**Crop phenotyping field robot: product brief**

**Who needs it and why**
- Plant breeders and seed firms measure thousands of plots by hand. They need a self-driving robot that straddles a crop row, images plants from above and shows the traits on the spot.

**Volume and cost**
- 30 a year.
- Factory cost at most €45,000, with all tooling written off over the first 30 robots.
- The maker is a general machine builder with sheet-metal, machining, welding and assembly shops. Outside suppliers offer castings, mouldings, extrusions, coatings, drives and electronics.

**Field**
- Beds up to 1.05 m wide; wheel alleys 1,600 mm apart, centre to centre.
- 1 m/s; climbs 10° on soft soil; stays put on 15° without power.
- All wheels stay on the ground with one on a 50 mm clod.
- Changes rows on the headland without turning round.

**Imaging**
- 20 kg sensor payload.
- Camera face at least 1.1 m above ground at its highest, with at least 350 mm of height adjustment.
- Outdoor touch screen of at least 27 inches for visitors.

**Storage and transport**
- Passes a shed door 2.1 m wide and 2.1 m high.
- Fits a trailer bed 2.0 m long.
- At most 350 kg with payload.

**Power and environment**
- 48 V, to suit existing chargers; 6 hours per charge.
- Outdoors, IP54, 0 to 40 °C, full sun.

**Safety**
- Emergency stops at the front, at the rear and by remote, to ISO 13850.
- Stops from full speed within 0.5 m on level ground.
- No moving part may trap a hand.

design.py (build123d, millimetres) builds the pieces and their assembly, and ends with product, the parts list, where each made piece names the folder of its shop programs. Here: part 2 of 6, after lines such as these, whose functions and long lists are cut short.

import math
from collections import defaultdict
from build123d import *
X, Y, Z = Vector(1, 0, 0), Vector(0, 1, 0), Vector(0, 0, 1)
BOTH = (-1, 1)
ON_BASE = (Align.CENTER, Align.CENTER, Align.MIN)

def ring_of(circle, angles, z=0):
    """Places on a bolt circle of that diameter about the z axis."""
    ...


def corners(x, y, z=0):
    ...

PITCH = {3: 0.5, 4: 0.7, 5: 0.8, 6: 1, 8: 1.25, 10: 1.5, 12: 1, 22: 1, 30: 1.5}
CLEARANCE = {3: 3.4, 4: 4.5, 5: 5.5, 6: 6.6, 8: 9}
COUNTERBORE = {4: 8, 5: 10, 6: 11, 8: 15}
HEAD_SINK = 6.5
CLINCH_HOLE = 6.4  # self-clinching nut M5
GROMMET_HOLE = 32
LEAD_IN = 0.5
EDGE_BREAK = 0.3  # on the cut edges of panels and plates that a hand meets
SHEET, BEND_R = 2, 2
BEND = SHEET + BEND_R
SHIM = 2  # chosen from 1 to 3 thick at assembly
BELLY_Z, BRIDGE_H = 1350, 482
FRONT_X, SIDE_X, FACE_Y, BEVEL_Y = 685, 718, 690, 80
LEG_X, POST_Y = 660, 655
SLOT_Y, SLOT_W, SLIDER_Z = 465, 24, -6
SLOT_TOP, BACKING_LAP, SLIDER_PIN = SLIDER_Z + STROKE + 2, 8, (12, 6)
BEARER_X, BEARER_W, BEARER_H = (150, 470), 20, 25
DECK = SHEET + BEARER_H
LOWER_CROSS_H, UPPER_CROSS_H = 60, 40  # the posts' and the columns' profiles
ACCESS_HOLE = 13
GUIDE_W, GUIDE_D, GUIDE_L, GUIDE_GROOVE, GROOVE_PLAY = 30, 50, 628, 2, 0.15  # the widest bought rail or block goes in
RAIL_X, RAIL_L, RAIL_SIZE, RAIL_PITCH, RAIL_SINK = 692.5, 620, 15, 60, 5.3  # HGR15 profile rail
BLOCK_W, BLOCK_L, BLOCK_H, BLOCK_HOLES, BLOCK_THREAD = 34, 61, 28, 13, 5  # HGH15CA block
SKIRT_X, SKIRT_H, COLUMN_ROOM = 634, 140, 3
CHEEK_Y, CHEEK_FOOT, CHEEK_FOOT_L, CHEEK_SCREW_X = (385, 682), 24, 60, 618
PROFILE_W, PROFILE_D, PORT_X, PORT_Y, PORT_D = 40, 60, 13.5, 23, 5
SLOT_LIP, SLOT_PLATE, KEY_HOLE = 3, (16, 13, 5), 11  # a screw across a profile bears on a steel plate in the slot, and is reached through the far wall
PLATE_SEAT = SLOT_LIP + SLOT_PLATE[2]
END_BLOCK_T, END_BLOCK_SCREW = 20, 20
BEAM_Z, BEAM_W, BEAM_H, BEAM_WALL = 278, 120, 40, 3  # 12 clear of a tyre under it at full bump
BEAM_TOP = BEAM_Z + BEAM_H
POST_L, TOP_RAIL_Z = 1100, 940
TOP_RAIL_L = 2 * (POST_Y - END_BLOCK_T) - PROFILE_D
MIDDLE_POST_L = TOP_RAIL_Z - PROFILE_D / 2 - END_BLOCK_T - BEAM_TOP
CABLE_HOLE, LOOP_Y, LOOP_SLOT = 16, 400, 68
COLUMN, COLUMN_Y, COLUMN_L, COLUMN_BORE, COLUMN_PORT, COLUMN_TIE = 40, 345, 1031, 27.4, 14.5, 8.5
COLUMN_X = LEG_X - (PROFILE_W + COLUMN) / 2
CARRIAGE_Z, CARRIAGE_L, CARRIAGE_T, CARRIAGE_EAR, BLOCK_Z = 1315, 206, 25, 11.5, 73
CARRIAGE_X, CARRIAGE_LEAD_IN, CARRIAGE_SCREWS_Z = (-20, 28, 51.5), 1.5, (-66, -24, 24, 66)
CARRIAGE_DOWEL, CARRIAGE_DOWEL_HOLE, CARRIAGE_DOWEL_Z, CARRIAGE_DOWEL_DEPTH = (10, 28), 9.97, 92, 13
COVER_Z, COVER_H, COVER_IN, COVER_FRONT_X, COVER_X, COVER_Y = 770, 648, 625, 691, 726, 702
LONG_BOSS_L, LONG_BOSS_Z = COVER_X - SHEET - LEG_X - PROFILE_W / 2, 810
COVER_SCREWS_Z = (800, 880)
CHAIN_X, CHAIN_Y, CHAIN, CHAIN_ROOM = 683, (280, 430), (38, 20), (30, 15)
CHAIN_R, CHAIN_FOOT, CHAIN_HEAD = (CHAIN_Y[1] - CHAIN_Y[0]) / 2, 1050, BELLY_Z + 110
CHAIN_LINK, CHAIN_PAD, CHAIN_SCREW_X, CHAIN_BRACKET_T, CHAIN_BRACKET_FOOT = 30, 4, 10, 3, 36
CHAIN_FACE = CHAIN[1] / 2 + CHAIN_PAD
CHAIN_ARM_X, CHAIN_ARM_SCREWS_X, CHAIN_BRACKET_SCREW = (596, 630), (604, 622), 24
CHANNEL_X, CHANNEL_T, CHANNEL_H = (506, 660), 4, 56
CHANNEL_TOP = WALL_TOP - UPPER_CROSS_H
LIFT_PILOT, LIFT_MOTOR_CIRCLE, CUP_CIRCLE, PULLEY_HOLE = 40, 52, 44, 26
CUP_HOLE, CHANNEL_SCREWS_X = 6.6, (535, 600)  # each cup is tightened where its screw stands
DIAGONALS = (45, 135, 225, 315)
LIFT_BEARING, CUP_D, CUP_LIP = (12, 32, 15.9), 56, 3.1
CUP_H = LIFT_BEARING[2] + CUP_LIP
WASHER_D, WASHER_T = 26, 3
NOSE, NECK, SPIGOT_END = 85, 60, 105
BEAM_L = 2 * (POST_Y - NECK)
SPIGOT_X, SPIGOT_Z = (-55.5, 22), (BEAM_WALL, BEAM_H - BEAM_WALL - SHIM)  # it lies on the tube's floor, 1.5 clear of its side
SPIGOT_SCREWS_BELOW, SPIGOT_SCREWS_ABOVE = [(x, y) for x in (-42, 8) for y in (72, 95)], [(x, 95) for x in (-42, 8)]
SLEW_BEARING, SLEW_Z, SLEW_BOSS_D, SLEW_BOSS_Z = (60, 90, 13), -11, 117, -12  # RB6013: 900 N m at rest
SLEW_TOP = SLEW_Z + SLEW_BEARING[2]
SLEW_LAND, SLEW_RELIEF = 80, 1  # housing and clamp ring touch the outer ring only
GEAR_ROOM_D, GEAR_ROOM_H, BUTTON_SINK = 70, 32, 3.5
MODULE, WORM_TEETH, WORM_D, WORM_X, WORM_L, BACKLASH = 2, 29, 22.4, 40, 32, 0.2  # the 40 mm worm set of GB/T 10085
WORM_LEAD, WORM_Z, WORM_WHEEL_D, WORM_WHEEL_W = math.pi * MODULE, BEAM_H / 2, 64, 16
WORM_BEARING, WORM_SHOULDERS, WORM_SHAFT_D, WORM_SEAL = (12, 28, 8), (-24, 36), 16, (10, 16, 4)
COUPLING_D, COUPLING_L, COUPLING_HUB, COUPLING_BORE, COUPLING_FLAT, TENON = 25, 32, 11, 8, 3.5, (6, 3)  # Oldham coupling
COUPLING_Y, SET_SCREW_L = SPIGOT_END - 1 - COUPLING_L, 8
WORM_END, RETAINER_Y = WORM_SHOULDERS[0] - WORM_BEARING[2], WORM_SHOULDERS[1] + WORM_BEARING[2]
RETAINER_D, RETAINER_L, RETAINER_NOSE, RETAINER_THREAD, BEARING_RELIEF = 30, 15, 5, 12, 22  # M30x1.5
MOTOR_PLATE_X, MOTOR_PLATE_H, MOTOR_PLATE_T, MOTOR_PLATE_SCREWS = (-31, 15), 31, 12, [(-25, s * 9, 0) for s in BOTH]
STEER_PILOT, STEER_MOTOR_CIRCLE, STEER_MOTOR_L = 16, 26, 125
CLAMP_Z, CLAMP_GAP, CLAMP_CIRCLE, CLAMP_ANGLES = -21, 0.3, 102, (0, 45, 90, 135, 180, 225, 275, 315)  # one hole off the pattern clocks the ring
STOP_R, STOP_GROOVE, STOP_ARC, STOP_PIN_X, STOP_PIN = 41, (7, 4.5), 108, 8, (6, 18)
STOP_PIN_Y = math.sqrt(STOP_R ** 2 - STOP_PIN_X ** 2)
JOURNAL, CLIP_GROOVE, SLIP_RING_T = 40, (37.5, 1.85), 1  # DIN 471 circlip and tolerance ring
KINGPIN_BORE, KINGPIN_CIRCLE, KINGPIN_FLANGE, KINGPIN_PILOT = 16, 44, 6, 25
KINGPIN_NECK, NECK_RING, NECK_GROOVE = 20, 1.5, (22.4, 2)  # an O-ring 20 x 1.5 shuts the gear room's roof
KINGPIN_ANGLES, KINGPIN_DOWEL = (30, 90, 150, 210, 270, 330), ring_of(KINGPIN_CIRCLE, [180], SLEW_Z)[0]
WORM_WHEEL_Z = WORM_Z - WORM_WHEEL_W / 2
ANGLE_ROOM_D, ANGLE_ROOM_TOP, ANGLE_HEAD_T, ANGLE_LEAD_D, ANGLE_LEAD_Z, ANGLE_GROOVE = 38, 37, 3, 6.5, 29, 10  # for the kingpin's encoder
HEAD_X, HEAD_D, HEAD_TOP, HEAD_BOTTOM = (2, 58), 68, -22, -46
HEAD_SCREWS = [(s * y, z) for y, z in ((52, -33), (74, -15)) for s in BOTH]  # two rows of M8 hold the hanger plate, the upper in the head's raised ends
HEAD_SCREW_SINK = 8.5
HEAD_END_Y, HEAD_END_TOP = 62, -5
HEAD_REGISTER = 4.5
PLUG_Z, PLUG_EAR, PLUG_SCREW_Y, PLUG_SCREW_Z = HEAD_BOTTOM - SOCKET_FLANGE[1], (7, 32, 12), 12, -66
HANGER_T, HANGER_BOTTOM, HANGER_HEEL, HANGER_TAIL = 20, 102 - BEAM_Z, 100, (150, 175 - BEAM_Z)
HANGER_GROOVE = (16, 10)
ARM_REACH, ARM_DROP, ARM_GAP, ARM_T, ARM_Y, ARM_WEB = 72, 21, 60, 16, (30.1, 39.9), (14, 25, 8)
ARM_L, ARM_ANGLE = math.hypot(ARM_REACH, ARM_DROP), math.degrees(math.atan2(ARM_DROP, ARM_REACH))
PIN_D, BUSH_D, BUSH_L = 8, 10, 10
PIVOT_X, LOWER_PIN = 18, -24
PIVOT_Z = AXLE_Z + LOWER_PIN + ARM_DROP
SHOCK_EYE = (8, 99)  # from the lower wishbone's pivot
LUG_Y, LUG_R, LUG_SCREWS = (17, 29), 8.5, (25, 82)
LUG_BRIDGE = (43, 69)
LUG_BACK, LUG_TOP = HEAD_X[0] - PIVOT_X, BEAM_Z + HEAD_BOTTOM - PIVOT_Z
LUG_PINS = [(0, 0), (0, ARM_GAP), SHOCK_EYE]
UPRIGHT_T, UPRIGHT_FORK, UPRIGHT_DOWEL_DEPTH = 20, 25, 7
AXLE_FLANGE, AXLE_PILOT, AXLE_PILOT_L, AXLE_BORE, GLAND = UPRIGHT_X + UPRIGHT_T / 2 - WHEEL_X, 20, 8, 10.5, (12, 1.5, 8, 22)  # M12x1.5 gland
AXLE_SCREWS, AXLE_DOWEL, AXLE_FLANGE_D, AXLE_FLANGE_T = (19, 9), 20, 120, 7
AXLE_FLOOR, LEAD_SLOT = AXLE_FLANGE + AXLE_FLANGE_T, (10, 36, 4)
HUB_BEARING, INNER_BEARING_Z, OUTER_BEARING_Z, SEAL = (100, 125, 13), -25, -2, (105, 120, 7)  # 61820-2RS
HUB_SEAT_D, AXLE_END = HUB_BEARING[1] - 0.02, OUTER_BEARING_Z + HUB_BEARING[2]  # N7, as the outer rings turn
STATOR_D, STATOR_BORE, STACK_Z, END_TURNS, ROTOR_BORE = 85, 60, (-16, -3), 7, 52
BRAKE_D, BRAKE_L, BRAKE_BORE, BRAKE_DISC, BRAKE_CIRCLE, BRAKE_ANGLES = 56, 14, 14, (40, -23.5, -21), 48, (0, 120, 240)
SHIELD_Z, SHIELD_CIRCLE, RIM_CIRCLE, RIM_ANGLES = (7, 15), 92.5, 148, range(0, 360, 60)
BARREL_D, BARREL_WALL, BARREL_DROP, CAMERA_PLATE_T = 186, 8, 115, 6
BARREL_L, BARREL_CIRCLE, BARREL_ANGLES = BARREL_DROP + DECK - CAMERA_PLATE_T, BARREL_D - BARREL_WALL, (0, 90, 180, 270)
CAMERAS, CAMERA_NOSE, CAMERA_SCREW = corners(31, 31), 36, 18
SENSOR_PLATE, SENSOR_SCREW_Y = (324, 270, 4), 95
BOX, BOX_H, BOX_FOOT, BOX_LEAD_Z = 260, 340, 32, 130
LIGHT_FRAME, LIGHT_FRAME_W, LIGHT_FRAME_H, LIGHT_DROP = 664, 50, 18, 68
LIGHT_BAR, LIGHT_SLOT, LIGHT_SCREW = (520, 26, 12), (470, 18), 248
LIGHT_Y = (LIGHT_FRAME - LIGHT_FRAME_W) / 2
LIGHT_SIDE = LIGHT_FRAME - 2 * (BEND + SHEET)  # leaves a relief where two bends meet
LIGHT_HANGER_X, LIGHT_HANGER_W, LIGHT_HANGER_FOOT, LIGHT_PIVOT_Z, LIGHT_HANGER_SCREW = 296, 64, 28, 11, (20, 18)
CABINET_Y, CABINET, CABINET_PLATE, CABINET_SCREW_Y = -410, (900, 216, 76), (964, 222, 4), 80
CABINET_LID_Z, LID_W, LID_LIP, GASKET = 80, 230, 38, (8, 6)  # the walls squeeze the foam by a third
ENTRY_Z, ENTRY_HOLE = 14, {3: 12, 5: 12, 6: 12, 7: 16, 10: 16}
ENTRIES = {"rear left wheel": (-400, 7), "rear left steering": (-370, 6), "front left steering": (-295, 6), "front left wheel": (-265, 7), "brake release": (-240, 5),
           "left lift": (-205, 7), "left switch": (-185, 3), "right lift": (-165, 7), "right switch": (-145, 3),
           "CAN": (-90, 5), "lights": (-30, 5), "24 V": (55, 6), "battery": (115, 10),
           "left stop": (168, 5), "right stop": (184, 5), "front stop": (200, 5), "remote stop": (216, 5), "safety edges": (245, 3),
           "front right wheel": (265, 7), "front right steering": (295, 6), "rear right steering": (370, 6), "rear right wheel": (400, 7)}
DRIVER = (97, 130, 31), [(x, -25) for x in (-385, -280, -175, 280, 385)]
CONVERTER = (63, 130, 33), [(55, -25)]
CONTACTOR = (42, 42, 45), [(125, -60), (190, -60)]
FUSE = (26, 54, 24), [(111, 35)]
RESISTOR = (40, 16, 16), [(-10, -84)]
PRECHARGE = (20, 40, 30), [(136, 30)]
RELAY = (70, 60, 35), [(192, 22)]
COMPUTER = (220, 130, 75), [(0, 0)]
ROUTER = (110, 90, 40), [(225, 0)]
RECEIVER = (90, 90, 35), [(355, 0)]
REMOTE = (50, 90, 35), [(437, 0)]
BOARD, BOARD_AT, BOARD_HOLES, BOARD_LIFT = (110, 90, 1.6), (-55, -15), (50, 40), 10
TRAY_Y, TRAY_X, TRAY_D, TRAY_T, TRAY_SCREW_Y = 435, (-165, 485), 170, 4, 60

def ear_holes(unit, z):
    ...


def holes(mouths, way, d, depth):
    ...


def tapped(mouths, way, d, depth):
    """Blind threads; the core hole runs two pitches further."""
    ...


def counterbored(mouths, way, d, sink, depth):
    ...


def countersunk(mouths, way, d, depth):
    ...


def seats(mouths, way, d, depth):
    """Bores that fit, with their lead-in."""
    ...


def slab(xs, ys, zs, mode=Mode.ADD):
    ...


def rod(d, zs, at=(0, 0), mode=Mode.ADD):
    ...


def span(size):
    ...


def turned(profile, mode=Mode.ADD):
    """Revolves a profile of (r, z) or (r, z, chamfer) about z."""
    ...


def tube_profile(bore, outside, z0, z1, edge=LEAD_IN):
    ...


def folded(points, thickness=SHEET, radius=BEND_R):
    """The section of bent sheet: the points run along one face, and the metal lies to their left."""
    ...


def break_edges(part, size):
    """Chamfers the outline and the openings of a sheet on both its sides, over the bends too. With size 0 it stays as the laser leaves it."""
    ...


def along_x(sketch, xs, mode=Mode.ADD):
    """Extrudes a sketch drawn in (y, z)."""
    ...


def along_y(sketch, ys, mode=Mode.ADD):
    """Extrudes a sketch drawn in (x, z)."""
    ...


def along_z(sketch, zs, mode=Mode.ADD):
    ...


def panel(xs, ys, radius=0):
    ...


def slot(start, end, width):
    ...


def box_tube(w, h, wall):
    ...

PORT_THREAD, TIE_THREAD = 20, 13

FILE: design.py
def make_bay_cheek():
    """The wall that is seen through a window, beside the post; its outer face is at x = 0."""
    height = CHANNEL_TOP - CHANNEL_T - DECK - LOWER_CROSS_H
    with BuildPart() as part:
        along_y(folded([(-CHEEK_FOOT, 0), (0, 0), (0, height)]), span(CHEEK_FOOT_L))
        slab((-SHEET, 0), span(CHEEK_Y[1] - CHEEK_Y[0]), (BEND + SHEET, height))
        holes([(CHEEK_SCREW_X - SKIRT_X, 0, 0)], Z, CUP_HOLE, SHEET)
    return part.part


def chain_screws(y, z):
    return [(CHAIN_X + s * CHAIN_SCREW_X, y, z + CHAIN_LINK / 2) for s in BOTH]


def make_chain_arm():
    """Stands on the belly and reaches over the top rail to the energy chain's moving end; y = 0 lies on the chain"""
    head = CHAIN_HEAD - BELLY_Z
    with BuildPart() as part:
        along_x(folded([(-CHAIN_BRACKET_FOOT, SHEET), (0, SHEET), (0, head + CHAIN_LINK)], CHAIN_BRACKET_T, CHAIN_BRACKET_T), CHAIN_ARM_X)
        slab((CHAIN_ARM_X[1], CHAIN_X + CHAIN[0] / 2), (-CHAIN_BRACKET_T, 0), (head, head + CHAIN_LINK))
        holes([(x, -CHAIN_BRACKET_SCREW, SHEET) for x in CHAIN_ARM_SCREWS_X], Z, CLINCH_HOLE, CHAIN_BRACKET_T)
        holes(chain_screws(0, head), -Y, CLEARANCE[4], CHAIN_BRACKET_T)
    return part.part


RAIL_TOP = TOP_RAIL_Z + PROFILE_D / 2


def make_chain_foot():
    """Stands on the top rail and holds the energy chain's fixed end; y = 0 lies on the chain"""
    foot = CHAIN_FOOT - RAIL_TOP
    with BuildPart() as part:
        along_x(folded([(0, foot + CHAIN_LINK), (0, 0), (CHAIN_BRACKET_FOOT, 0)], CHAIN_BRACKET_T, CHAIN_BRACKET_T), (LEG_X - PROFILE_W / 2, CHAIN_X + CHAIN[0] / 2))
        holes([(LEG_X + s * PORT_X, CHAIN_BRACKET_SCREW, 0) for s in BOTH], Z, CLEARANCE[5], CHAIN_BRACKET_T)
        holes(chain_screws(0, foot), Y, CLEARANCE[4], CHAIN_BRACKET_T)
    return part.part


CUP_PROFILE = [(13.5, -CUP_H), (CUP_D / 2, -CUP_H, LEAD_IN), (CUP_D / 2, 0, LEAD_IN), (LIFT_BEARING[1] / 2, 0, LEAD_IN), (LIFT_BEARING[1] / 2, -LIFT_BEARING[2]), (13.5, -LIFT_BEARING[2])]


def make_bearing_cup():
    with BuildPart() as part:
        turned(CUP_PROFILE)
        tapped(ring_of(CUP_CIRCLE, DIAGONALS), -Z, 5, 11)
    return part.part


def make_end_washer():
    """On the ends of the lift's shafts, and over the slots of its motors"""
    with BuildPart() as part:
        rod(WASHER_D, (0, WASHER_T))
        holes([(0, 0, 0)], Z, CLEARANCE[5], WASHER_T)
    return part.part


# ======================================================================== sensors and cabinet

def make_sensor_barrel():
    with BuildPart() as part:
        turned(tube_profile(BARREL_D - 2 * BARREL_WALL, BARREL_D, 0, BARREL_L))
        tapped(ring_of(BARREL_CIRCLE, BARREL_ANGLES), Z, 4, 12)
        tapped(ring_of(BARREL_CIRCLE, BARREL_ANGLES, BARREL_L), -Z, 4, 12)
    return part.part


CAMERA_SCREWS = [(x + s * CAMERA_SCREW, y - s * CAMERA_SCREW * math.copysign(1, x * y), 0) for x, y, _ in CAMERAS for s in BOTH]


def make_camera_plate():
    with BuildPart() as part:
        rod(BARREL_D, (0, CAMERA_PLATE_T))
        holes(CAMERAS, Z, CAMERA_NOSE + 0.5, CAMERA_PLATE_T)
        holes(ring_of(BARREL_CIRCLE, BARREL_ANGLES) + CAMERA_SCREWS, Z, CLEARANCE[4], CAMERA_PLATE_T)
    return part.part


def make_sensor_plate():
    with BuildPart() as part:
        along_z(panel(span(SENSOR_PLATE[0]), span(SENSOR_PLATE[1]), 5), (0, SENSOR_PLATE[2]))
        holes([(0, 0, 0)], Z, BARREL_D - 2 * BARREL_WALL - 6, SENSOR_PLATE[2])
        holes(ring_of(BARREL_CIRCLE, BARREL_ANGLES), Z, CLEARANCE[4], SENSOR_PLATE[2])
        holes(corners(BEARER_X[0], SENSOR_SCREW_Y), Z, CLEARANCE[5], SENSOR_PLATE[2])
    return part.part


def make_imaging_box_half():
    """Two walls and a foot; two of these are welded together under a lid."""
    half = BOX / 2
    with BuildPart() as part:
        along_z(folded([(half, SHEET - half), (half, half), (-half, half)]), (BEND + SHEET, BOX_H))
        along_y(folded([(half - SHEET, BOX_H), (half - SHEET, 0), (half + BOX_FOOT, 0)]), (SHEET - half, half - BEND - SHEET))
        holes([(BEARER_X[0], s * SENSOR_SCREW_Y, 0) for s in BOTH], Z, CLEARANCE[5], SHEET)
        holes([(0, half, BOX_LEAD_Z)], -Y, GROMMET_HOLE, SHEET)
    return part.part


def make_imaging_box_lid():
    with BuildPart() as part:
        along_z(panel(span(BOX), span(BOX), BEND), (0, SHEET))
    return part.part


def make_light_frame(edge=EDGE_BREAK):
    half = LIGHT_FRAME / 2
    section = folded([(-half, LIGHT_FRAME_H), (-half, 0), (half, 0), (half, LIGHT_FRAME_H)])
    with BuildPart() as part:
        along_x(section, span(LIGHT_SIDE))
        along_y(section, span(LIGHT_SIDE))
        along_z(panel(*[span(LIGHT_FRAME - 2 * LIGHT_FRAME_W)] * 2, 10), (0, SHEET), Mode.SUBTRACT)
        for angle in range(0, 360, 90):
            along_z(Rot(0, 0, angle) * Pos(0, LIGHT_Y) * panel(span(LIGHT_SLOT[0]), span(LIGHT_SLOT[1]), 3), (0, SHEET), Mode.SUBTRACT)
        holes(corners(LIGHT_SCREW, LIGHT_Y) + corners(LIGHT_Y, LIGHT_SCREW), Z, CLEARANCE[4], SHEET)
        holes([(s * LIGHT_HANGER_X, -half, LIGHT_PIVOT_Z) for s in BOTH], Y, CLEARANCE[4], LIGHT_FRAME)
        break_edges(part, edge)
    return part.part


def make_light_hanger():
    """Its origin is where the frame's side meets the belly."""
    with BuildPart() as part:
        along_x(folded([(LIGHT_HANGER_FOOT, 0), (0, 0), (0, -LIGHT_DROP)]), span(LIGHT_HANGER_W))
        holes([(s * LIGHT_HANGER_SCREW[0], LIGHT_HANGER_SCREW[1], 0) for s in BOTH], -Z, CLEARANCE[5], SHEET)
        holes([(0, 0, LIGHT_PIVOT_Z - LIGHT_DROP)], Y, CLEARANCE[4], SHEET)
    return part.part


CABINET_M4 = [p for unit in (DRIVER, CONVERTER, CONTACTOR, FUSE, RESISTOR, PRECHARGE, RELAY) for p in ear_holes(unit, CABINET_PLATE[2])]
CABINET_M3 = [(BOARD_AT[0] + x, BOARD_AT[1] + y, z) for x, y, z in corners(*BOARD_HOLES, CABINET_PLATE[2])]
TRAY_M4 = [p for unit in (COMPUTER, ROUTER, RECEIVER, REMOTE) for p in ear_holes(unit, TRAY_T)]
TRAY_SCREWS = [(x, s * TRAY_SCREW_Y, 0) for x in (-BEARER_X[0], *BEARER_X) for s in BOTH]


def make_cabinet_plate():
    """The cabinet's floor and heat sink. Its through threads are closed with thread sealant, which isn't drawn"""
    with BuildPart() as part:
        along_z(panel(span(CABINET_PLATE[0]), span(CABINET_PLATE[1]), 5), (0, CABINET_PLATE[2]))
        holes(corners(BEARER_X[1], CABINET_SCREW_Y), Z, CLEARANCE[5], CABINET_PLATE[2])
        holes(CABINET_M4, -Z, 4, CABINET_PLATE[2])
        holes(CABINET_M3, -Z, 3, CABINET_PLATE[2])
    return part.part


def make_cabinet_wall():
    """The front and both ends, welded to the plate all round"""
    x, y = CABINET[0] / 2, CABINET[1] / 2
    with BuildPart() as part:
        along_z(folded([(-x, y - SHEET), (-x, -y), (x, -y), (x, y - SHEET)]), (0, CABINET[2]))
    return part.part


def make_cabinet_entry_wall():
    with BuildPart() as part:
        slab(span(CABINET[0]), (0, SHEET), (0, CABINET[2]))
        for x, d in ENTRIES.values():
            holes([(x, 0, ENTRY_Z)], Y, ENTRY_HOLE[d], SHEET)
    return part.part


def make_cabinet_lid():
    """Its screws stand outside the gasket"""
    half = LID_W / 2
    with BuildPart() as part:
        along_x(folded([(half, SHEET - LID_LIP), (half, SHEET), (-half, SHEET), (-half, SHEET - LID_LIP)]), span(CABINET_PLATE[0]))
        holes(corners(BEARER_X[1], CABINET_SCREW_Y), Z, CLEARANCE[5], SHEET)
    return part.part


def make_computer_tray():
    with BuildPart() as part:
        along_z(panel(TRAY_X, span(TRAY_D), 5), (0, TRAY_T))
        holes(TRAY_SCREWS, Z, CLEARANCE[5], TRAY_T)
        holes(TRAY_M4, -Z, 4, TRAY_T)
    return part.part


def make_controller_board():
    with BuildPart() as part:
        Box(*BOARD, align=ON_BASE)
        holes(corners(*BOARD_HOLES), Z, 3.2, BOARD[2])
    return part.part


# ======================================================================== legs

def profile_section():
    """Slot-8 profile, 40 by 60: four screw ports, and a hollow for cables."""
    x, y = PROFILE_W / 2, PROFILE_D / 2
    tee = [(0, -4), (0, 4), (-SLOT_LIP, 4), (-SLOT_LIP, 7), (-8.5, 7), (-8.5, -7), (-SLOT_LIP, -7), (-SLOT_LIP, -4)]
    quarter = [(9, 9.5), (17.5, 9.5), (17.5, 17), (9, 17), (9, 19)]
    half = [(a, -b) for a, b in quarter[::-1]] + quarter
    with BuildSketch(mode=Mode.PRIVATE) as section:
        RectangleRounded(PROFILE_W, PROFILE_D, 2)
        with Locations(Pos(x, 0), Pos(0, y) * Rot(0, 0, 90), Pos(-x, 0) * Rot(0, 0, 180), Pos(0, -y) * Rot(0, 0, 270)):
            Polygon(*tee, align=None, mode=Mode.SUBTRACT)
        Polygon(*half, *[(-a, -b) for a, b in half], align=None, mode=Mode.SUBTRACT)
        with Locations(*corners(PORT_X, PORT_Y)):
            Circle(PORT_D / 2, mode=Mode.SUBTRACT)
    return section.sketch


def column_section():
    with BuildSketch(mode=Mode.PRIVATE) as section:
        RectangleRounded(COLUMN, COLUMN, 2)
        Circle(COLUMN_BORE / 2, mode=Mode.SUBTRACT)
        with PolarLocations(COLUMN / 2, 4):
            Rectangle(7, 8, mode=Mode.SUBTRACT)
        with Locations(*corners(COLUMN_PORT, COLUMN_PORT)):
            Circle((5 - PITCH[5]) / 2, mode=Mode.SUBTRACT)
    return section.sketch


# A post's holes lie on its middle line, so that its corners run unbroken through the portal's knee: 53 MPa at the drives' peak of 500 N m.
POST_SEAT_Y = PROFILE_D / 2 - PLATE_SEAT
POST_RAIL_SEATS = [(0, POST_SEAT_Y, TOP_RAIL_Z - BEAM_TOP + s * END_BLOCK_SCREW) for s in BOTH]
POST_CARRIAGE_SEATS = [(0, POST_SEAT_Y, CARRIAGE_Z - BEAM_TOP + z) for z in CARRIAGE_SCREWS_Z]
POST_COVER_SEATS = [(0, -POST_SEAT_Y, z - BEAM_TOP) for z in COVER_SCREWS_Z]
POST_CABLE_HOLE = (0, PROFILE_D / 2, TOP_RAIL_Z - BEAM_TOP)
CARRIAGE_DOWELS = [(0, 0, s * CARRIAGE_DOWEL_Z) for s in BOTH]
POST_DOWELS = [(x, PROFILE_D / 2, CARRIAGE_Z - BEAM_TOP + z) for x, _, z in CARRIAGE_DOWELS]


def make_corner_post():
    """+y points to the middle of the leg."""
    with BuildPart() as part:
        along_z(profile_section(), (0, POST_L))
        holes(corners(PORT_X, PORT_Y), Z, 6, PORT_THREAD)
        holes(POST_RAIL_SEATS + POST_CARRIAGE_SEATS, -Y, KEY_HOLE, PROFILE_D)
        holes(POST_COVER_SEATS, Y, KEY_HOLE, PROFILE_D)
        holes(POST_DOWELS, -Y, CARRIAGE_DOWEL[0], PROFILE_D)
        holes([POST_CABLE_HOLE], -Y, CABLE_HOLE, PROFILE_D)  # right through, so that the cable can be led into the rail
    return part.part


MIDDLE_POST_SEAT = (PROFILE_W / 2 - PLATE_SEAT, 0, LONG_BOSS_Z - BEAM_TOP)


def make_middle_post():
    with BuildPart() as part:
        along_z(profile_section(), (0, MIDDLE_POST_L))
        holes(corners(PORT_X, PORT_Y), Z, 6, PORT_THREAD)
        holes(corners(PORT_X, PORT_Y, MIDDLE_POST_L), -Z, 6, PORT_THREAD)
        holes([MIDDLE_POST_SEAT], -X, KEY_HOLE, PROFILE_W)
    return part.part


END_BLOCK_THREADS, END_BLOCK_THREAD = [(0, s * END_BLOCK_SCREW, END_BLOCK_T) for s in BOTH], 15
END_BLOCK_SEATS = corners(PORT_X, PORT_Y, END_BLOCK_T - HEAD_SINK)


def end_block_notches():
    """Room for the screws' heads, open at the corners."""
    r = COUNTERBORE[6] / 2
    return [Pos(math.copysign(abs(x) + r, x), math.copysign(abs(y) + r, y)) * panel(span(4 * r), span(4 * r), r) for x, y, _ in END_BLOCK_SEATS]


def make_end_block():
    """Screwed to the ports in a profile's end, it takes two screws from the slot of the next"""
    with BuildPart() as part:
        along_z(panel(span(PROFILE_W), span(PROFILE_D), 2), (0, END_BLOCK_T))
        for notch in end_block_notches():
            along_z(notch, (END_BLOCK_T - HEAD_SINK, END_BLOCK_T), Mode.SUBTRACT)
        holes(END_BLOCK_SEATS, -Z, CLEARANCE[6], END_BLOCK_T)
        holes([(0, 0, 0)], Z, CABLE_HOLE, END_BLOCK_T)
        tapped(END_BLOCK_THREADS, -Z, 6, END_BLOCK_THREAD)
    return part.part


TIES_Y = [s * COLUMN_TIE for s in BOTH]
RAIL_POST_SEATS = [(0, s * END_BLOCK_SCREW, -POST_SEAT_Y) for s in BOTH]
RAIL_TIE_SEATS = [(PLATE_SEAT - PROFILE_W / 2, s * COLUMN_Y + y, 0) for s in BOTH for y in TIES_Y]
LOOP_SLOT_ENDS = [(0, LOOP_Y + s * (LOOP_SLOT - CABLE_HOLE) / 2) for s in BOTH]
CHAIN_FOOT_Y = CHAIN_Y[1] + CHAIN_FACE
TOP_RAIL_THREADS = [(s * PORT_X, CHAIN_FOOT_Y + CHAIN_BRACKET_SCREW, PROFILE_D / 2) for s in BOTH]


def make_top_rail():
    top = PROFILE_D / 2
    with BuildPart() as part:
        along_y(profile_section(), span(TOP_RAIL_L))
        for s in BOTH:
            holes([(x, s * TOP_RAIL_L / 2, z) for x, z, _ in corners(PORT_X, PORT_Y)], Y * -s, 6, PORT_THREAD)
        holes(RAIL_POST_SEATS, Z, KEY_HOLE, PROFILE_D)
        holes(RAIL_TIE_SEATS, X, KEY_HOLE, PROFILE_W)
        holes([(0, 0, -top)], Z, CABLE_HOLE, PROFILE_D)
        holes(TOP_RAIL_THREADS, -Z, 5, TIE_THREAD + 2)
        along_z(slot(*LOOP_SLOT_ENDS, CABLE_HOLE), (top / 2, top), Mode.SUBTRACT)
    return part.part


COLUMN_FOOT = [(COLUMN_PORT, s * COLUMN_PORT, 0) for s in BOTH]
COLUMN_HEAD = [(s * COLUMN_PORT, s * COLUMN_PORT, COLUMN_L) for s in BOTH]
COLUMN_TIE_THREADS = [(COLUMN / 2, y, TOP_RAIL_Z - BEAM_TOP) for y in TIES_Y]


def make_lift_column():
    """The lift screw sinks into its bore."""
    with BuildPart() as part:
        along_z(column_section(), (0, COLUMN_L))
        holes(COLUMN_FOOT, Z, 5, 16)
        holes(COLUMN_HEAD, -Z, 5, 16)
        holes(COLUMN_TIE_THREADS, -X, 5, TIE_THREAD)
    return part.part


BEAM_POST_HOLES = corners(PORT_X, PORT_Y)
BEAM_COLUMN_HOLES = [(COLUMN_X - LEG_X + x, s * COLUMN_Y + y, 0) for s in BOTH for x, y, _ in COLUMN_FOOT]
BEAM_HOLES_BELOW = [(-s * x, s * (POST_Y - y), 0) for s in BOTH for x, y in SPIGOT_SCREWS_BELOW]
BEAM_HOLES_ABOVE = [(-s * x, s * (POST_Y - y), BEAM_H) for s in BOTH for x, y in SPIGOT_SCREWS_ABOVE]


def make_beam():
    with BuildPart() as part:
        along_y(Pos(0, BEAM_H / 2) * box_tube(BEAM_W, BEAM_H, BEAM_WALL), span(BEAM_L))
        holes(BEAM_POST_HOLES, Z, CLEARANCE[6], BEAM_H)
        holes(BEAM_COLUMN_HOLES, Z, CLEARANCE[5], BEAM_H)
        holes(BEAM_HOLES_BELOW, Z, CLEARANCE[5], BEAM_WALL)
        holes(BEAM_HOLES_ABOVE, -Z, CLEARANCE[5], BEAM_WALL)
        holes(BEAM_POST_HOLES + BEAM_COLUMN_HOLES, Z, ACCESS_HOLE, BEAM_WALL)
        holes([(0, 0, BEAM_H)], -Z, CABLE_HOLE, BEAM_WALL)
    return part.part


CARRIAGE_BLOCK_HOLES = [(RAIL_X - LEG_X + x, CARRIAGE_T, s * BLOCK_Z + z) for s in BOTH for x, z, _ in corners(BLOCK_HOLES, BLOCK_HOLES)]
CARRIAGE_THREADS = [(0, 0, z) for z in CARRIAGE_SCREWS_Z]
CARRIAGE_SINKS = [(x, 0, z) for x, _, z in CARRIAGE_BLOCK_HOLES if x < CARRIAGE_X[1]]


def make_carriage_plate():
    """Joins two guide blocks to a post, whose side is y = 0; its groove and two dowels take the leg's side load. The same either way up"""
    with BuildPart() as part:
        slab(CARRIAGE_X[::2], (0, CARRIAGE_T + GUIDE_GROOVE), span(CARRIAGE_L))
        chamfer(part.faces().sort_by(Axis.Y)[0].edges(), CARRIAGE_LEAD_IN)
        slab(CARRIAGE_X[1:], (0, CARRIAGE_T - CARRIAGE_EAR), span(CARRIAGE_L), Mode.SUBTRACT)
        slab([RAIL_X - LEG_X + x for x in span(BLOCK_W + GROOVE_PLAY)], (CARRIAGE_T, CARRIAGE_T + GUIDE_GROOVE), span(CARRIAGE_L), Mode.SUBTRACT)
        holes(CARRIAGE_BLOCK_HOLES, -Y, CLEARANCE[4], CARRIAGE_T)
        holes(CARRIAGE_SINKS, Y, COUNTERBORE[4], CARRIAGE_T - CARRIAGE_EAR)
        tapped(CARRIAGE_THREADS, Y, 6, 18.5)
        holes(CARRIAGE_DOWELS, Y, CARRIAGE_DOWEL_HOLE, CARRIAGE_DOWEL_DEPTH)
    return part.part


def make_carriage_shim():
    """Fills the gap that lets the bridge down between the posts"""
    with BuildPart() as part:
        along_y(panel(span(PROFILE_W), span(CARRIAGE_L), 2), (0, SHIM))
        holes(CARRIAGE_THREADS, Y, CLEARANCE[6], SHIM)
        holes(CARRIAGE_DOWELS, Y, CARRIAGE_DOWEL[0] + 0.5, SHIM)
    return part.part


def make_side_cover(edge=EDGE_BREAK):
    """Wraps a leg; the bridge sinks into it. Its outer face is at x = 0."""
    half = [(COVER_IN - COVER_X, -COVER_Y), (COVER_FRONT_X - COVER_X, -COVER_Y), (0, BEVEL_Y - FACE_Y)]
    with BuildPart() as part:
        along_z(folded(half + [(x, -y) for x, y in half[::-1]]), (0, COVER_H))
        break_edges(part, edge)
    return part.part


SLIDER_FLANGE, SLIDER_BORE = COVER_X - SHEET - SIDE_X - 0.5, SLIDER_PIN[0] - 0.1
SLIDER_L = SLIDER_FLANGE + SHEET
SLIDER_PROFILE = [(SLIDER_BORE / 2, 0, LEAD_IN), (17, 0), (17, SLIDER_FLANGE), (SLOT_W / 2 - 1, SLIDER_FLANGE), (SLOT_W / 2 - 1, SLIDER_L, LEAD_IN), (SLIDER_BORE / 2, SLIDER_L)]


def make_cover_slider():
    with BuildPart() as part:
        turned(SLIDER_PROFILE)
    return part.part


# ======================================================================== steering

WORM_MOUTH, MOTOR_SEAT = (WORM_X, NECK, WORM_Z), (WORM_X, SPIGOT_END, WORM_Z)
MOTOR_PLATE_THREADS = [(WORM_X + x, SPIGOT_END, WORM_Z + z) for x, z, _ in MOTOR_PLATE_SCREWS]
ANGLE_LEAD_ENDS = [(0, (d - ANGLE_GROOVE - 1) / 2) for d in (ANGLE_ROOM_D, GEAR_ROOM_D)]
ANGLE_LEAD_L = SPIGOT_END - GEAR_ROOM_D / 2 + 1
GREASE_POINT, GREASE_WALL = (WORM_X, 0, BEAM_H), BEAM_H - WORM_Z - WORM_BEARING[1] / 2


def make_steering_housing():
    """The end of a beam. The kingpin stands on its z axis, and +y points into the beam."""
    with BuildPart() as part:
        slab(span(BEAM_W), (-NOSE, NECK), (0, BEAM_H))
        slab(SPIGOT_X, (NECK, SPIGOT_END), SPIGOT_Z)
        chamfer(part.faces().sort_by(Axis.Y)[-1].edges(), 2 * LEAD_IN)
        rod(SLEW_BOSS_D, (SLEW_BOSS_Z, 0))
        seats([(0, 0, SLEW_BOSS_Z)], Z, SLEW_BEARING[1], SLEW_TOP - SLEW_BOSS_Z)
        holes([(0, 0, SLEW_TOP)], Z, SLEW_LAND, SLEW_RELIEF)
        holes([(0, 0, 0)], Z, GEAR_ROOM_D, GEAR_ROOM_H)
        holes([(0, 0, 0)], Z, ANGLE_ROOM_D, ANGLE_ROOM_TOP)
        along_z(slot(*ANGLE_LEAD_ENDS, ANGLE_GROOVE), (GEAR_ROOM_H, ANGLE_ROOM_TOP), Mode.SUBTRACT)
        holes([(0, SPIGOT_END, ANGLE_LEAD_Z)], -Y, ANGLE_LEAD_D, ANGLE_LEAD_L)
        holes([(0, 0, 0)], Z, KINGPIN_NECK + 0.4, BEAM_H)
        holes([(0, 0, ANGLE_ROOM_TOP)], Z, *NECK_GROOVE)
        holes([GREASE_POINT], -Z, 6, GREASE_WALL + 1)
        counterbored(corners(PORT_X, PORT_Y, GEAR_ROOM_H), Z, 6, BUTTON_SINK, BEAM_H)
        holes([WORM_MOUTH], -Y, WORM_BEARING[1], NECK - WORM_END)
        holes([WORM_MOUTH], -Y, BEARING_RELIEF, NECK - WORM_END + 2)
        tapped([WORM_MOUTH], -Y, RETAINER_D, RETAINER_THREAD)
        tapped(MOTOR_PLATE_THREADS, -Y, 4, 12)
        tapped(ring_of(CLAMP_CIRCLE, CLAMP_ANGLES, SLEW_BOSS_Z), Z, 5, 13)
        tapped([(x, y, SPIGOT_Z[0]) for x, y in SPIGOT_SCREWS_BELOW], Z, 5, 11)
        tapped([(x, y, SPIGOT_Z[1]) for x, y in SPIGOT_SCREWS_ABOVE], -Z, 5, 12)
    return part.part


def make_spigot_shim():
    """Fills what the stock tube leaves over the spigot"""
    with BuildPart() as part:
        along_z(panel((SPIGOT_X[0] + 2, SPIGOT_X[1] - 2), (NECK + 2, SPIGOT_END - 2), 2), (0, SHIM))
        holes([(x, y, 0) for x, y in SPIGOT_SCREWS_ABOVE], Z, CLEARANCE[6], SHIM)
    return part.part


KINGPIN_CLIP_Z, KINGPIN_TOP, KINGPIN_FACE, KINGPIN_FOOT = WORM_WHEEL_Z + WORM_WHEEL_W, GEAR_ROOM_H - 0.5, SLEW_Z + CLAMP_GAP, SLEW_Z - 4
CLIP_TOP, NECK_TOP = KINGPIN_CLIP_Z + CLIP_GROOVE[1], BEAM_H - 0.2

KINGPIN_PROFILE = [(KINGPIN_BORE / 2, KINGPIN_FOOT, 1), (KINGPIN_PILOT / 2 - 0.02, KINGPIN_FOOT, LEAD_IN), (KINGPIN_PILOT / 2 - 0.02, KINGPIN_FACE),
                   (SLEW_BEARING[0] / 2, KINGPIN_FACE, LEAD_IN), (SLEW_BEARING[0] / 2, SLEW_TOP), (HEAD_D / 2, SLEW_TOP), (HEAD_D / 2, KINGPIN_FLANGE, LEAD_IN),
                   (JOURNAL / 2 + 4, KINGPIN_FLANGE), (JOURNAL / 2 + 4, WORM_WHEEL_Z), (JOURNAL / 2, WORM_WHEEL_Z), (JOURNAL / 2, KINGPIN_CLIP_Z),
                   (CLIP_GROOVE[0] / 2, KINGPIN_CLIP_Z), (CLIP_GROOVE[0] / 2, CLIP_TOP), (JOURNAL / 2, CLIP_TOP), (JOURNAL / 2, KINGPIN_TOP, LEAD_IN),
                   (KINGPIN_NECK / 2, KINGPIN_TOP), (KINGPIN_NECK / 2, NECK_TOP, LEAD_IN), (KINGPIN_BORE / 2, NECK_TOP, LEAD_IN)]
KINGPIN_THREADS, KINGPIN_THREAD, KINGPIN_DOWEL_DEPTH = ring_of(KINGPIN_CIRCLE, KINGPIN_ANGLES, KINGPIN_FACE), 13, 6.5


def make_kingpin():
    """A tolerance ring on its journal carries the worm wheel, and slips at 100 N m when a wheel is struck"""
    with BuildPart() as part:
        turned(KINGPIN_PROFILE)
        tapped(KINGPIN_THREADS, Z, 6, KINGPIN_THREAD)
        holes([KINGPIN_DOWEL], Z, 5, KINGPIN_DOWEL_DEPTH + CLAMP_GAP)
    return part.part


WORM_TIP, WORM_ROOT, WORM_TAIL = WORM_D / 2 + MODULE, WORM_D / 2 - 1.2 * MODULE, COUPLING_Y + COUPLING_HUB
WORM_JOURNAL, WORM_TRACK, COUPLED_R = WORM_BEARING[0] / 2, WORM_SEAL[0] / 2, COUPLING_BORE / 2 - 0.01
FAR_JOURNAL = WORM_JOURNAL - 0.01  # a slide fit: with the retainer off, the worm screws out of its wheel and leaves the far bearing behind, and the kingpin can drop
WORM_PROFILE = [(0, WORM_END), (FAR_JOURNAL, WORM_END, LEAD_IN), (FAR_JOURNAL, WORM_SHOULDERS[0]), (WORM_SHAFT_D / 2, WORM_SHOULDERS[0]),
                (WORM_SHAFT_D / 2, -WORM_L / 2, LEAD_IN), (WORM_TIP, -WORM_L / 2), (WORM_TIP, WORM_L / 2), (WORM_SHAFT_D / 2, WORM_L / 2, LEAD_IN),
                (WORM_SHAFT_D / 2, WORM_SHOULDERS[1]), (WORM_JOURNAL, WORM_SHOULDERS[1]), (WORM_JOURNAL, RETAINER_Y + 1), (WORM_TRACK, RETAINER_Y + 3),
                (WORM_TRACK, COUPLING_Y, LEAD_IN), (COUPLED_R, COUPLING_Y), (COUPLED_R, WORM_TAIL, LEAD_IN), (0, WORM_TAIL)]
WORM_FLAT_Y = COUPLING_Y + 1
FLANK = math.tan(math.radians(20))


def worm_gap(r):
    """The width of the worm's groove at that radius."""
    return WORM_LEAD / 2 + 2 * (r - WORM_D / 2) * FLANK


def make_worm():
    """One start, right-handed, with a groove on +x at z = 0; the coupling's set screw bears on its flat"""
    outer = WORM_TIP + 0.3
    with BuildPart(mode=Mode.PRIVATE) as turn:
        with BuildSketch(Plane.XZ):
            Polygon(*[(r, s * worm_gap(r) / 2) for r, s in ((WORM_ROOT, -1), (outer, -1), (outer, 1), (WORM_ROOT, 1))], align=None)
        sweep(path=Edge.make_helix(WORM_LEAD, WORM_LEAD, WORM_D / 2), is_frenet=True)
    with BuildPart() as part:
        turned(WORM_PROFILE)
        for k in range(-4, 4):
            add(Pos(0, 0, k * WORM_LEAD) * turn.part, mode=Mode.SUBTRACT)
        slab((-COUPLING_BORE, -COUPLING_FLAT), span(COUPLING_BORE), (WORM_FLAT_Y, WORM_TAIL), Mode.SUBTRACT)
    return part.part


WHEEL_PITCH_R, TIP_CLEARANCE = MODULE * WORM_TEETH / 2, 0.2 * MODULE


def wheel_flank(x, z, side):
    """Radius and angle of the point that the worm's flank cuts in the wheel's plane z, where that flank lies x from the wheel's axis."""
    reach, advance = WORM_X - x, WORM_LEAD / (2 * math.pi)
    r = math.hypot(reach, z)
    y = WORM_LEAD / 2 + advance * math.atan2(z, reach) + side * (WORM_LEAD - worm_gap(r) + BACKLASH) / 2
    slope = side * FLANK * reach / r + advance * z / r ** 2
    contact = (WHEEL_PITCH_R - x) / slope
    return math.hypot(x, contact), math.atan2(contact, x) - (contact - y) / WHEEL_PITCH_R


def wheel_gap(z):
    """The section of one tooth space in the wheel's plane z."""
    root, top = WORM_X - math.sqrt((WORM_TIP + TIP_CLEARANCE) ** 2 - z ** 2), WORM_WHEEL_D / 2 - 0.4
    polar = lambda r, a: (r * math.cos(a), r * math.sin(a))
    flanks = [[polar(root, wheel_flank(root, z, s)[1]), *[polar(*wheel_flank(x, z, s)) for x in ((root + 1.5 * top) / 2.5, top)]] for s in BOTH]
    with BuildSketch(Plane.XY.offset(z), mode=Mode.PRIVATE) as gap:
        with BuildLine():
            for flank in flanks:
                ThreePointArc(*flank)
            for k in (0, -1):
                Line(flanks[0][k], flanks[1][k])
        make_face()
    return gap.sketch


def make_worm_wheel():
    """Throated, so that the worm bears along lines; z = 0 is its middle, and a tooth stands on +x"""
    with BuildPart(mode=Mode.PRIVATE) as space:
        loft([wheel_gap(k * (WORM_WHEEL_W + 0.4) / 4) for k in range(-2, 3)])
    with BuildPart() as part:
        turned(tube_profile(JOURNAL + 2 * SLIP_RING_T, WORM_WHEEL_D, *span(WORM_WHEEL_W), 0.3))
        Torus(WORM_X, WORM_ROOT + TIP_CLEARANCE, mode=Mode.SUBTRACT)
        with PolarLocations(0, WORM_TEETH):
            add(space.part, mode=Mode.SUBTRACT)
    return part.part


WORM_SEAL_Z = RETAINER_L - LEAD_IN - WORM_SEAL[2]
RETAINER_PROFILE = [(WORM_JOURNAL + 0.3, 1.5), (BEARING_RELIEF / 2, 1.5), (BEARING_RELIEF / 2, 0), (WORM_BEARING[1] / 2 - 0.1, 0, LEAD_IN), (WORM_BEARING[1] / 2 - 0.1, RETAINER_NOSE),
                    (RETAINER_D / 2, RETAINER_NOSE + 1), (RETAINER_D / 2, RETAINER_L, 1), (WORM_SEAL[1] / 2, RETAINER_L, LEAD_IN), (WORM_SEAL[1] / 2, WORM_SEAL_Z), (WORM_JOURNAL + 0.3, WORM_SEAL_Z)]
RETAINER_PIN_HOLES = ring_of(22, (0, 180), RETAINER_L)


def make_worm_retainer():
    """Holds the worm's lip seal, preloads both bearings and takes the thrust, 3,500 N when the tolerance ring slips; set with thread lock and a pin spanner"""
    with BuildPart() as part:
        turned(RETAINER_PROFILE)
        holes(RETAINER_PIN_HOLES, -Z, 3, 4)
    return part.part


def make_motor_plate():
    """Holds the steering gearmotor against its torque, up to 0.7 off the worm's axis, which the coupling takes; z = 0 lies on the housing"""
    with BuildPart() as part:
        along_z(panel(MOTOR_PLATE_X, span(MOTOR_PLATE_H), 2), (0, MOTOR_PLATE_T))
        holes([(0, 0, 0)], Z, STEER_PILOT + 0.05, MOTOR_PLATE_T)
        countersunk(ring_of(STEER_MOTOR_CIRCLE, DIAGONALS), Z, 3, MOTOR_PLATE_T)
        holes(MOTOR_PLATE_SCREWS, Z, CLEARANCE[4], MOTOR_PLATE_T)
    return part.part


CLAMP_TOP, CLAMP_BORE = SLEW_BOSS_Z - CLAMP_GAP, HEAD_D + 0.4
SEAL_GROOVE = (HEAD_D / 2 + 1.7, -16, -13.3)
CLAMP_PROFILE = [(CLAMP_BORE / 2, CLAMP_Z, LEAD_IN), (SLEW_BOSS_D / 2, CLAMP_Z, LEAD_IN), (SLEW_BOSS_D / 2, CLAMP_TOP), (SLEW_BEARING[1] / 2 - 0.03, CLAMP_TOP),
                 (SLEW_BEARING[1] / 2 - 0.03, SLEW_Z, 0.3), (SLEW_LAND / 2, SLEW_Z), (SLEW_LAND / 2, SLEW_Z - 0.5), (CLAMP_BORE / 2, SLEW_Z - 0.5),
                 (CLAMP_BORE / 2, SEAL_GROOVE[2]), SEAL_GROOVE[::2], SEAL_GROOVE[:2], (CLAMP_BORE / 2, SEAL_GROOVE[1])]


def stop_groove():
    with BuildSketch(mode=Mode.PRIVATE) as shape:
        SlotArc(Edge.make_circle(STOP_R, start_angle=-90 - STOP_ARC, end_angle=-90 + STOP_ARC), STOP_GROOVE[0])
    return shape.sketch


def make_clamp_ring():
    """Its spigot clamps the crossed roller bearing's split outer ring while its flange stands clear; it also holds the O-ring and stops the head"""
    with BuildPart() as part:
        turned(CLAMP_PROFILE)
        countersunk(ring_of(CLAMP_CIRCLE, CLAMP_ANGLES, CLAMP_Z), Z, 5, CLAMP_TOP - CLAMP_Z)
        along_z(stop_groove(), (CLAMP_Z, CLAMP_Z + STOP_GROOVE[1]), Mode.SUBTRACT)
    return part.part


def head_outline():
    with BuildSketch(mode=Mode.PRIVATE) as shape:
        add(panel(HEAD_X, (-NOSE, NOSE)))
        Circle(HEAD_D / 2)
        fillet([v for v in shape.vertices() if abs(v.Y) < HEAD_D], 6.5)
    return shape.sketch


HEAD_THREADS = [(HEAD_X[0], y, z) for y, z in HEAD_SCREWS]
HEAD_STOPS = [(STOP_PIN_X, s * STOP_PIN_Y, HEAD_TOP) for s in BOTH]
STOP_PIN_HOLE, STOP_PIN_DEPTH, HEAD_DOWEL_DEPTH = 5.97, 13.5, 6


def make_steering_head():
    """Hangs under the kingpin; +x is outward. The stop pin takes the hole nearer the beam's end."""
    with BuildPart() as part:
        along_z(head_outline(), (HEAD_BOTTOM, HEAD_TOP))
        for s in BOTH:
            slab(HEAD_X, (s * HEAD_END_Y, s * NOSE), (HEAD_TOP, HEAD_END_TOP))
        turned([(0, HEAD_TOP), (HEAD_D / 2, HEAD_TOP), (HEAD_D / 2, SLEW_Z, LEAD_IN), (0, SLEW_Z)])
        seats([(0, 0, SLEW_Z)], -Z, KINGPIN_PILOT, HEAD_REGISTER)
        holes([(0, 0, 0)], -Z, KINGPIN_BORE, -HEAD_BOTTOM)
        counterbored(ring_of(KINGPIN_CIRCLE, KINGPIN_ANGLES, HEAD_BOTTOM), Z, 6, HEAD_SINK, -HEAD_BOTTOM)
        holes([KINGPIN_DOWEL], -Z, 5, HEAD_DOWEL_DEPTH + 1)
        holes(HEAD_STOPS, -Z, STOP_PIN_HOLE, STOP_PIN_DEPTH + 1)
        tapped(HEAD_THREADS, X, 8, 20.5)
    return part.part


# ======================================================================== suspension

HANGER_NOTCH = HEAD_D / 2 + 5


def hanger_outline(hand):
    tail, knee = HANGER_TAIL
    notch = [(HEAD_END_Y, HEAD_END_TOP), (HEAD_END_Y, HEAD_TOP), (HANGER_NOTCH, HEAD_TOP), (HANGER_NOTCH, HEAD_BOTTOM - 7)]
    points = [(-NOSE, HANGER_BOTTOM), (HANGER_HEEL, HANGER_BOTTOM), (tail, knee), (tail, HEAD_END_TOP), *notch, *[(-y, z) for y, z in notch[::-1]], (-NOSE, HEAD_END_TOP)]
    with BuildSketch(mode=Mode.PRIVATE) as shape:
        Polygon(*[(hand * y, z) for y, z in points][::hand], align=None)
        fillet([v for v in shape.vertices() if abs(v.X) < NOSE and v.Y < HEAD_BOTTOM], 6.5)
    return shape.sketch


HANGER_SCREWS = [(-HANGER_T, y, z) for y, z in HEAD_SCREWS] + [(-HANGER_T, s * sum(LUG_Y) / 2, PIVOT_Z - BEAM_Z + z) for s in BOTH for z in LUG_SCREWS]
PLUG_SCREWS = [(-HANGER_T, s * PLUG_SCREW_Y, PLUG_SCREW_Z) for s in BOTH]


def make_hanger_plate():
    """For the front right and rear left wheels; its outer face is at x = 0. The seats of head, lug and screws are kept free of powder."""
    with BuildPart() as part:
        along_x(hanger_outline(1), (-HANGER_T, 0))
        chamfer(part.faces().filter_by(Axis.X).edges(), EDGE_BREAK)
        counterbored(HANGER_SCREWS[:len(HEAD_SCREWS)], X, 8, HEAD_SCREW_SINK, HANGER_T)
        counterbored(HANGER_SCREWS[len(HEAD_SCREWS):], X, 6, HEAD_SINK, HANGER_T)
        counterbored(PLUG_SCREWS, X, 4, HEAD_SINK, HANGER_T)
        slab((-HANGER_GROOVE[1], 0), span(HANGER_GROOVE[0]), (HANGER_BOTTOM, HEAD_BOTTOM), Mode.SUBTRACT)  # way for the hub's lead and plug
    return part.part


def make_mirrored_hanger_plate():
    """For the front left and rear right wheels."""
    plate = make_hanger_plate()
    with BuildPart() as part:
        add(mirror(plate, Plane.XZ, mode=Mode.PRIVATE))
    return part.part


def lug_outline():
    front = SHOCK_EYE[0] + LUG_R
    with BuildSketch(mode=Mode.PRIVATE) as shape:
        Polygon((LUG_BACK, -LUG_R), (LUG_R, -LUG_R), (LUG_R, ARM_GAP + 14), (front, SHOCK_EYE[1] - 8), (front, LUG_TOP), (LUG_BACK, LUG_TOP), align=None)
        fillet([v for v in shape.vertices() if v.X > 0 and v.Y < LUG_TOP], LUG_R)
    return shape.sketch


LUG_THREADS = [(LUG_BACK, s * sum(LUG_Y) / 2, z) for s in BOTH for z in LUG_SCREWS]


def lug_gaps():
    """Between the cheeks, below and above the bridge."""
    return [panel(span(2 * LUG_Y[0]), zs, 6.5) for zs in ((-2 * LUG_R, LUG_BRIDGE[0]), (LUG_BRIDGE[1], LUG_TOP + LUG_R))]


def make_pivot_lug():
    """Carries both wishbones and the damper; its origin is the lower pivot. A bridge joins its two cheeks, so their seats are reamed in line."""
    with BuildPart() as part:
        along_y(lug_outline(), span(2 * LUG_Y[1]))
        for gap in lug_gaps():
            along_x(gap, (LUG_BACK, SHOCK_EYE[0] + LUG_R), Mode.SUBTRACT)
        slab((LUG_BACK, -LUG_R), span(2 * LUG_Y[0]), (0, LUG_TOP), Mode.SUBTRACT)  # the hub's lead passes behind the bridge
        for s in BOTH:
            seats([(x, s * LUG_Y[1], z) for x, z in LUG_PINS], Y * -s, BUSH_D, LUG_Y[1])
        tapped(LUG_THREADS, X, 6, 18.5)
    return part.part


def wishbone_outline():
    ends, (inner, outer) = (-ARM_T / 2, ARM_L + ARM_T / 2), ARM_Y
    with BuildSketch(mode=Mode.PRIVATE) as shape:
        add(panel(ends, (-outer, outer)))
        for xs in ((ends[0], ARM_WEB[0]), (ARM_WEB[1], ends[1])):
            add(panel(xs, (-inner, inner)), mode=Mode.SUBTRACT)
        fillet([v for v in shape.vertices() if 0 < v.X < ARM_L], 4.5)
    return shape.sketch


def make_wishbone():
    with BuildPart() as part:
        along_z(wishbone_outline(), span(ARM_T))
        along_y(slot((0, 0), (ARM_L, 0), ARM_T), (-ARM_Y[1], ARM_Y[1]), Mode.INTERSECT)
        for s in BOTH:
            slab((0, ARM_L), (-ARM_Y[0], ARM_Y[0]), (s * ARM_WEB[2] / 2, s * ARM_T), Mode.SUBTRACT)
        seats([(x, ARM_Y[1], 0) for x in (0, ARM_L)], -Y, PIN_D, 2 * ARM_Y[1])
    return part.part


UPRIGHT_PINS = (LOWER_PIN, LOWER_PIN + ARM_GAP)
UPRIGHT_SCREWS = [(-UPRIGHT_T / 2, y, z) for y, z, _ in corners(*AXLE_SCREWS)]


def upright_outline():
    with BuildSketch(mode=Mode.PRIVATE) as shape:
        add(panel((-LUG_Y[1], LUG_Y[1]), (UPRIGHT_PINS[0] - UPRIGHT_T / 2, UPRIGHT_PINS[1] + UPRIGHT_T / 2)))
        add(panel((-LUG_Y[0], LUG_Y[0]), (UPRIGHT_FORK, ARM_GAP), 4.5), mode=Mode.SUBTRACT)
    return shape.sketch


def make_upright():
    """Its origin is on the axle; the damper's eye lies in its fork."""
    half = UPRIGHT_T / 2
    with BuildPart() as part:
        along_y(slot(*[(0, z) for z in UPRIGHT_PINS], UPRIGHT_T), (-LUG_Y[1], LUG_Y[1]))
        along_x(upright_outline(), span(UPRIGHT_T), Mode.INTERSECT)
        for s in BOTH:
            seats([(0, s * LUG_Y[1], z) for z in UPRIGHT_PINS], Y * -s, BUSH_D, 2 * LUG_Y[1])
        seats([(half, 0, 0)], -X, AXLE_PILOT, UPRIGHT_T)
        holes([(half, 0, AXLE_DOWEL)], -X, 5, UPRIGHT_DOWEL_DEPTH)
        counterbored(UPRIGHT_SCREWS, X, 6, HEAD_SINK, UPRIGHT_T)
    return part.part


# ======================================================================== wheel; +y of these pieces is up

AXLE_TAIL = AXLE_FLANGE - AXLE_PILOT_L
AXLE_PROFILE = [(AXLE_BORE / 2, AXLE_TAIL), (AXLE_PILOT / 2 - 0.02, AXLE_TAIL, LEAD_IN), (AXLE_PILOT / 2 - 0.02, AXLE_FLANGE), (AXLE_FLANGE_D / 2, AXLE_FLANGE, LEAD_IN),
                (AXLE_FLANGE_D / 2, AXLE_FLOOR, LEAD_IN), (SEAL[0] / 2, AXLE_FLOOR), (SEAL[0] / 2, INNER_BEARING_Z, LEAD_IN), (HUB_BEARING[0] / 2, INNER_BEARING_Z),
                (HUB_BEARING[0] / 2, AXLE_END, LEAD_IN), (STATOR_D / 2 + 0.02, AXLE_END, LEAD_IN), (STATOR_D / 2 + 0.02, STACK_Z[0]), (STATOR_D / 2 - 1, STACK_Z[0]),
                (STATOR_D / 2 - 1, AXLE_FLOOR), (AXLE_BORE / 2, AXLE_FLOOR)]
AXLE_THREADS, BRAKE_THREADS, SHIELD_THREADS = corners(*AXLE_SCREWS, AXLE_FLANGE), ring_of(BRAKE_CIRCLE, BRAKE_ANGLES, AXLE_FLANGE), ring_of(SHIELD_CIRCLE, RIM_ANGLES, AXLE_END)
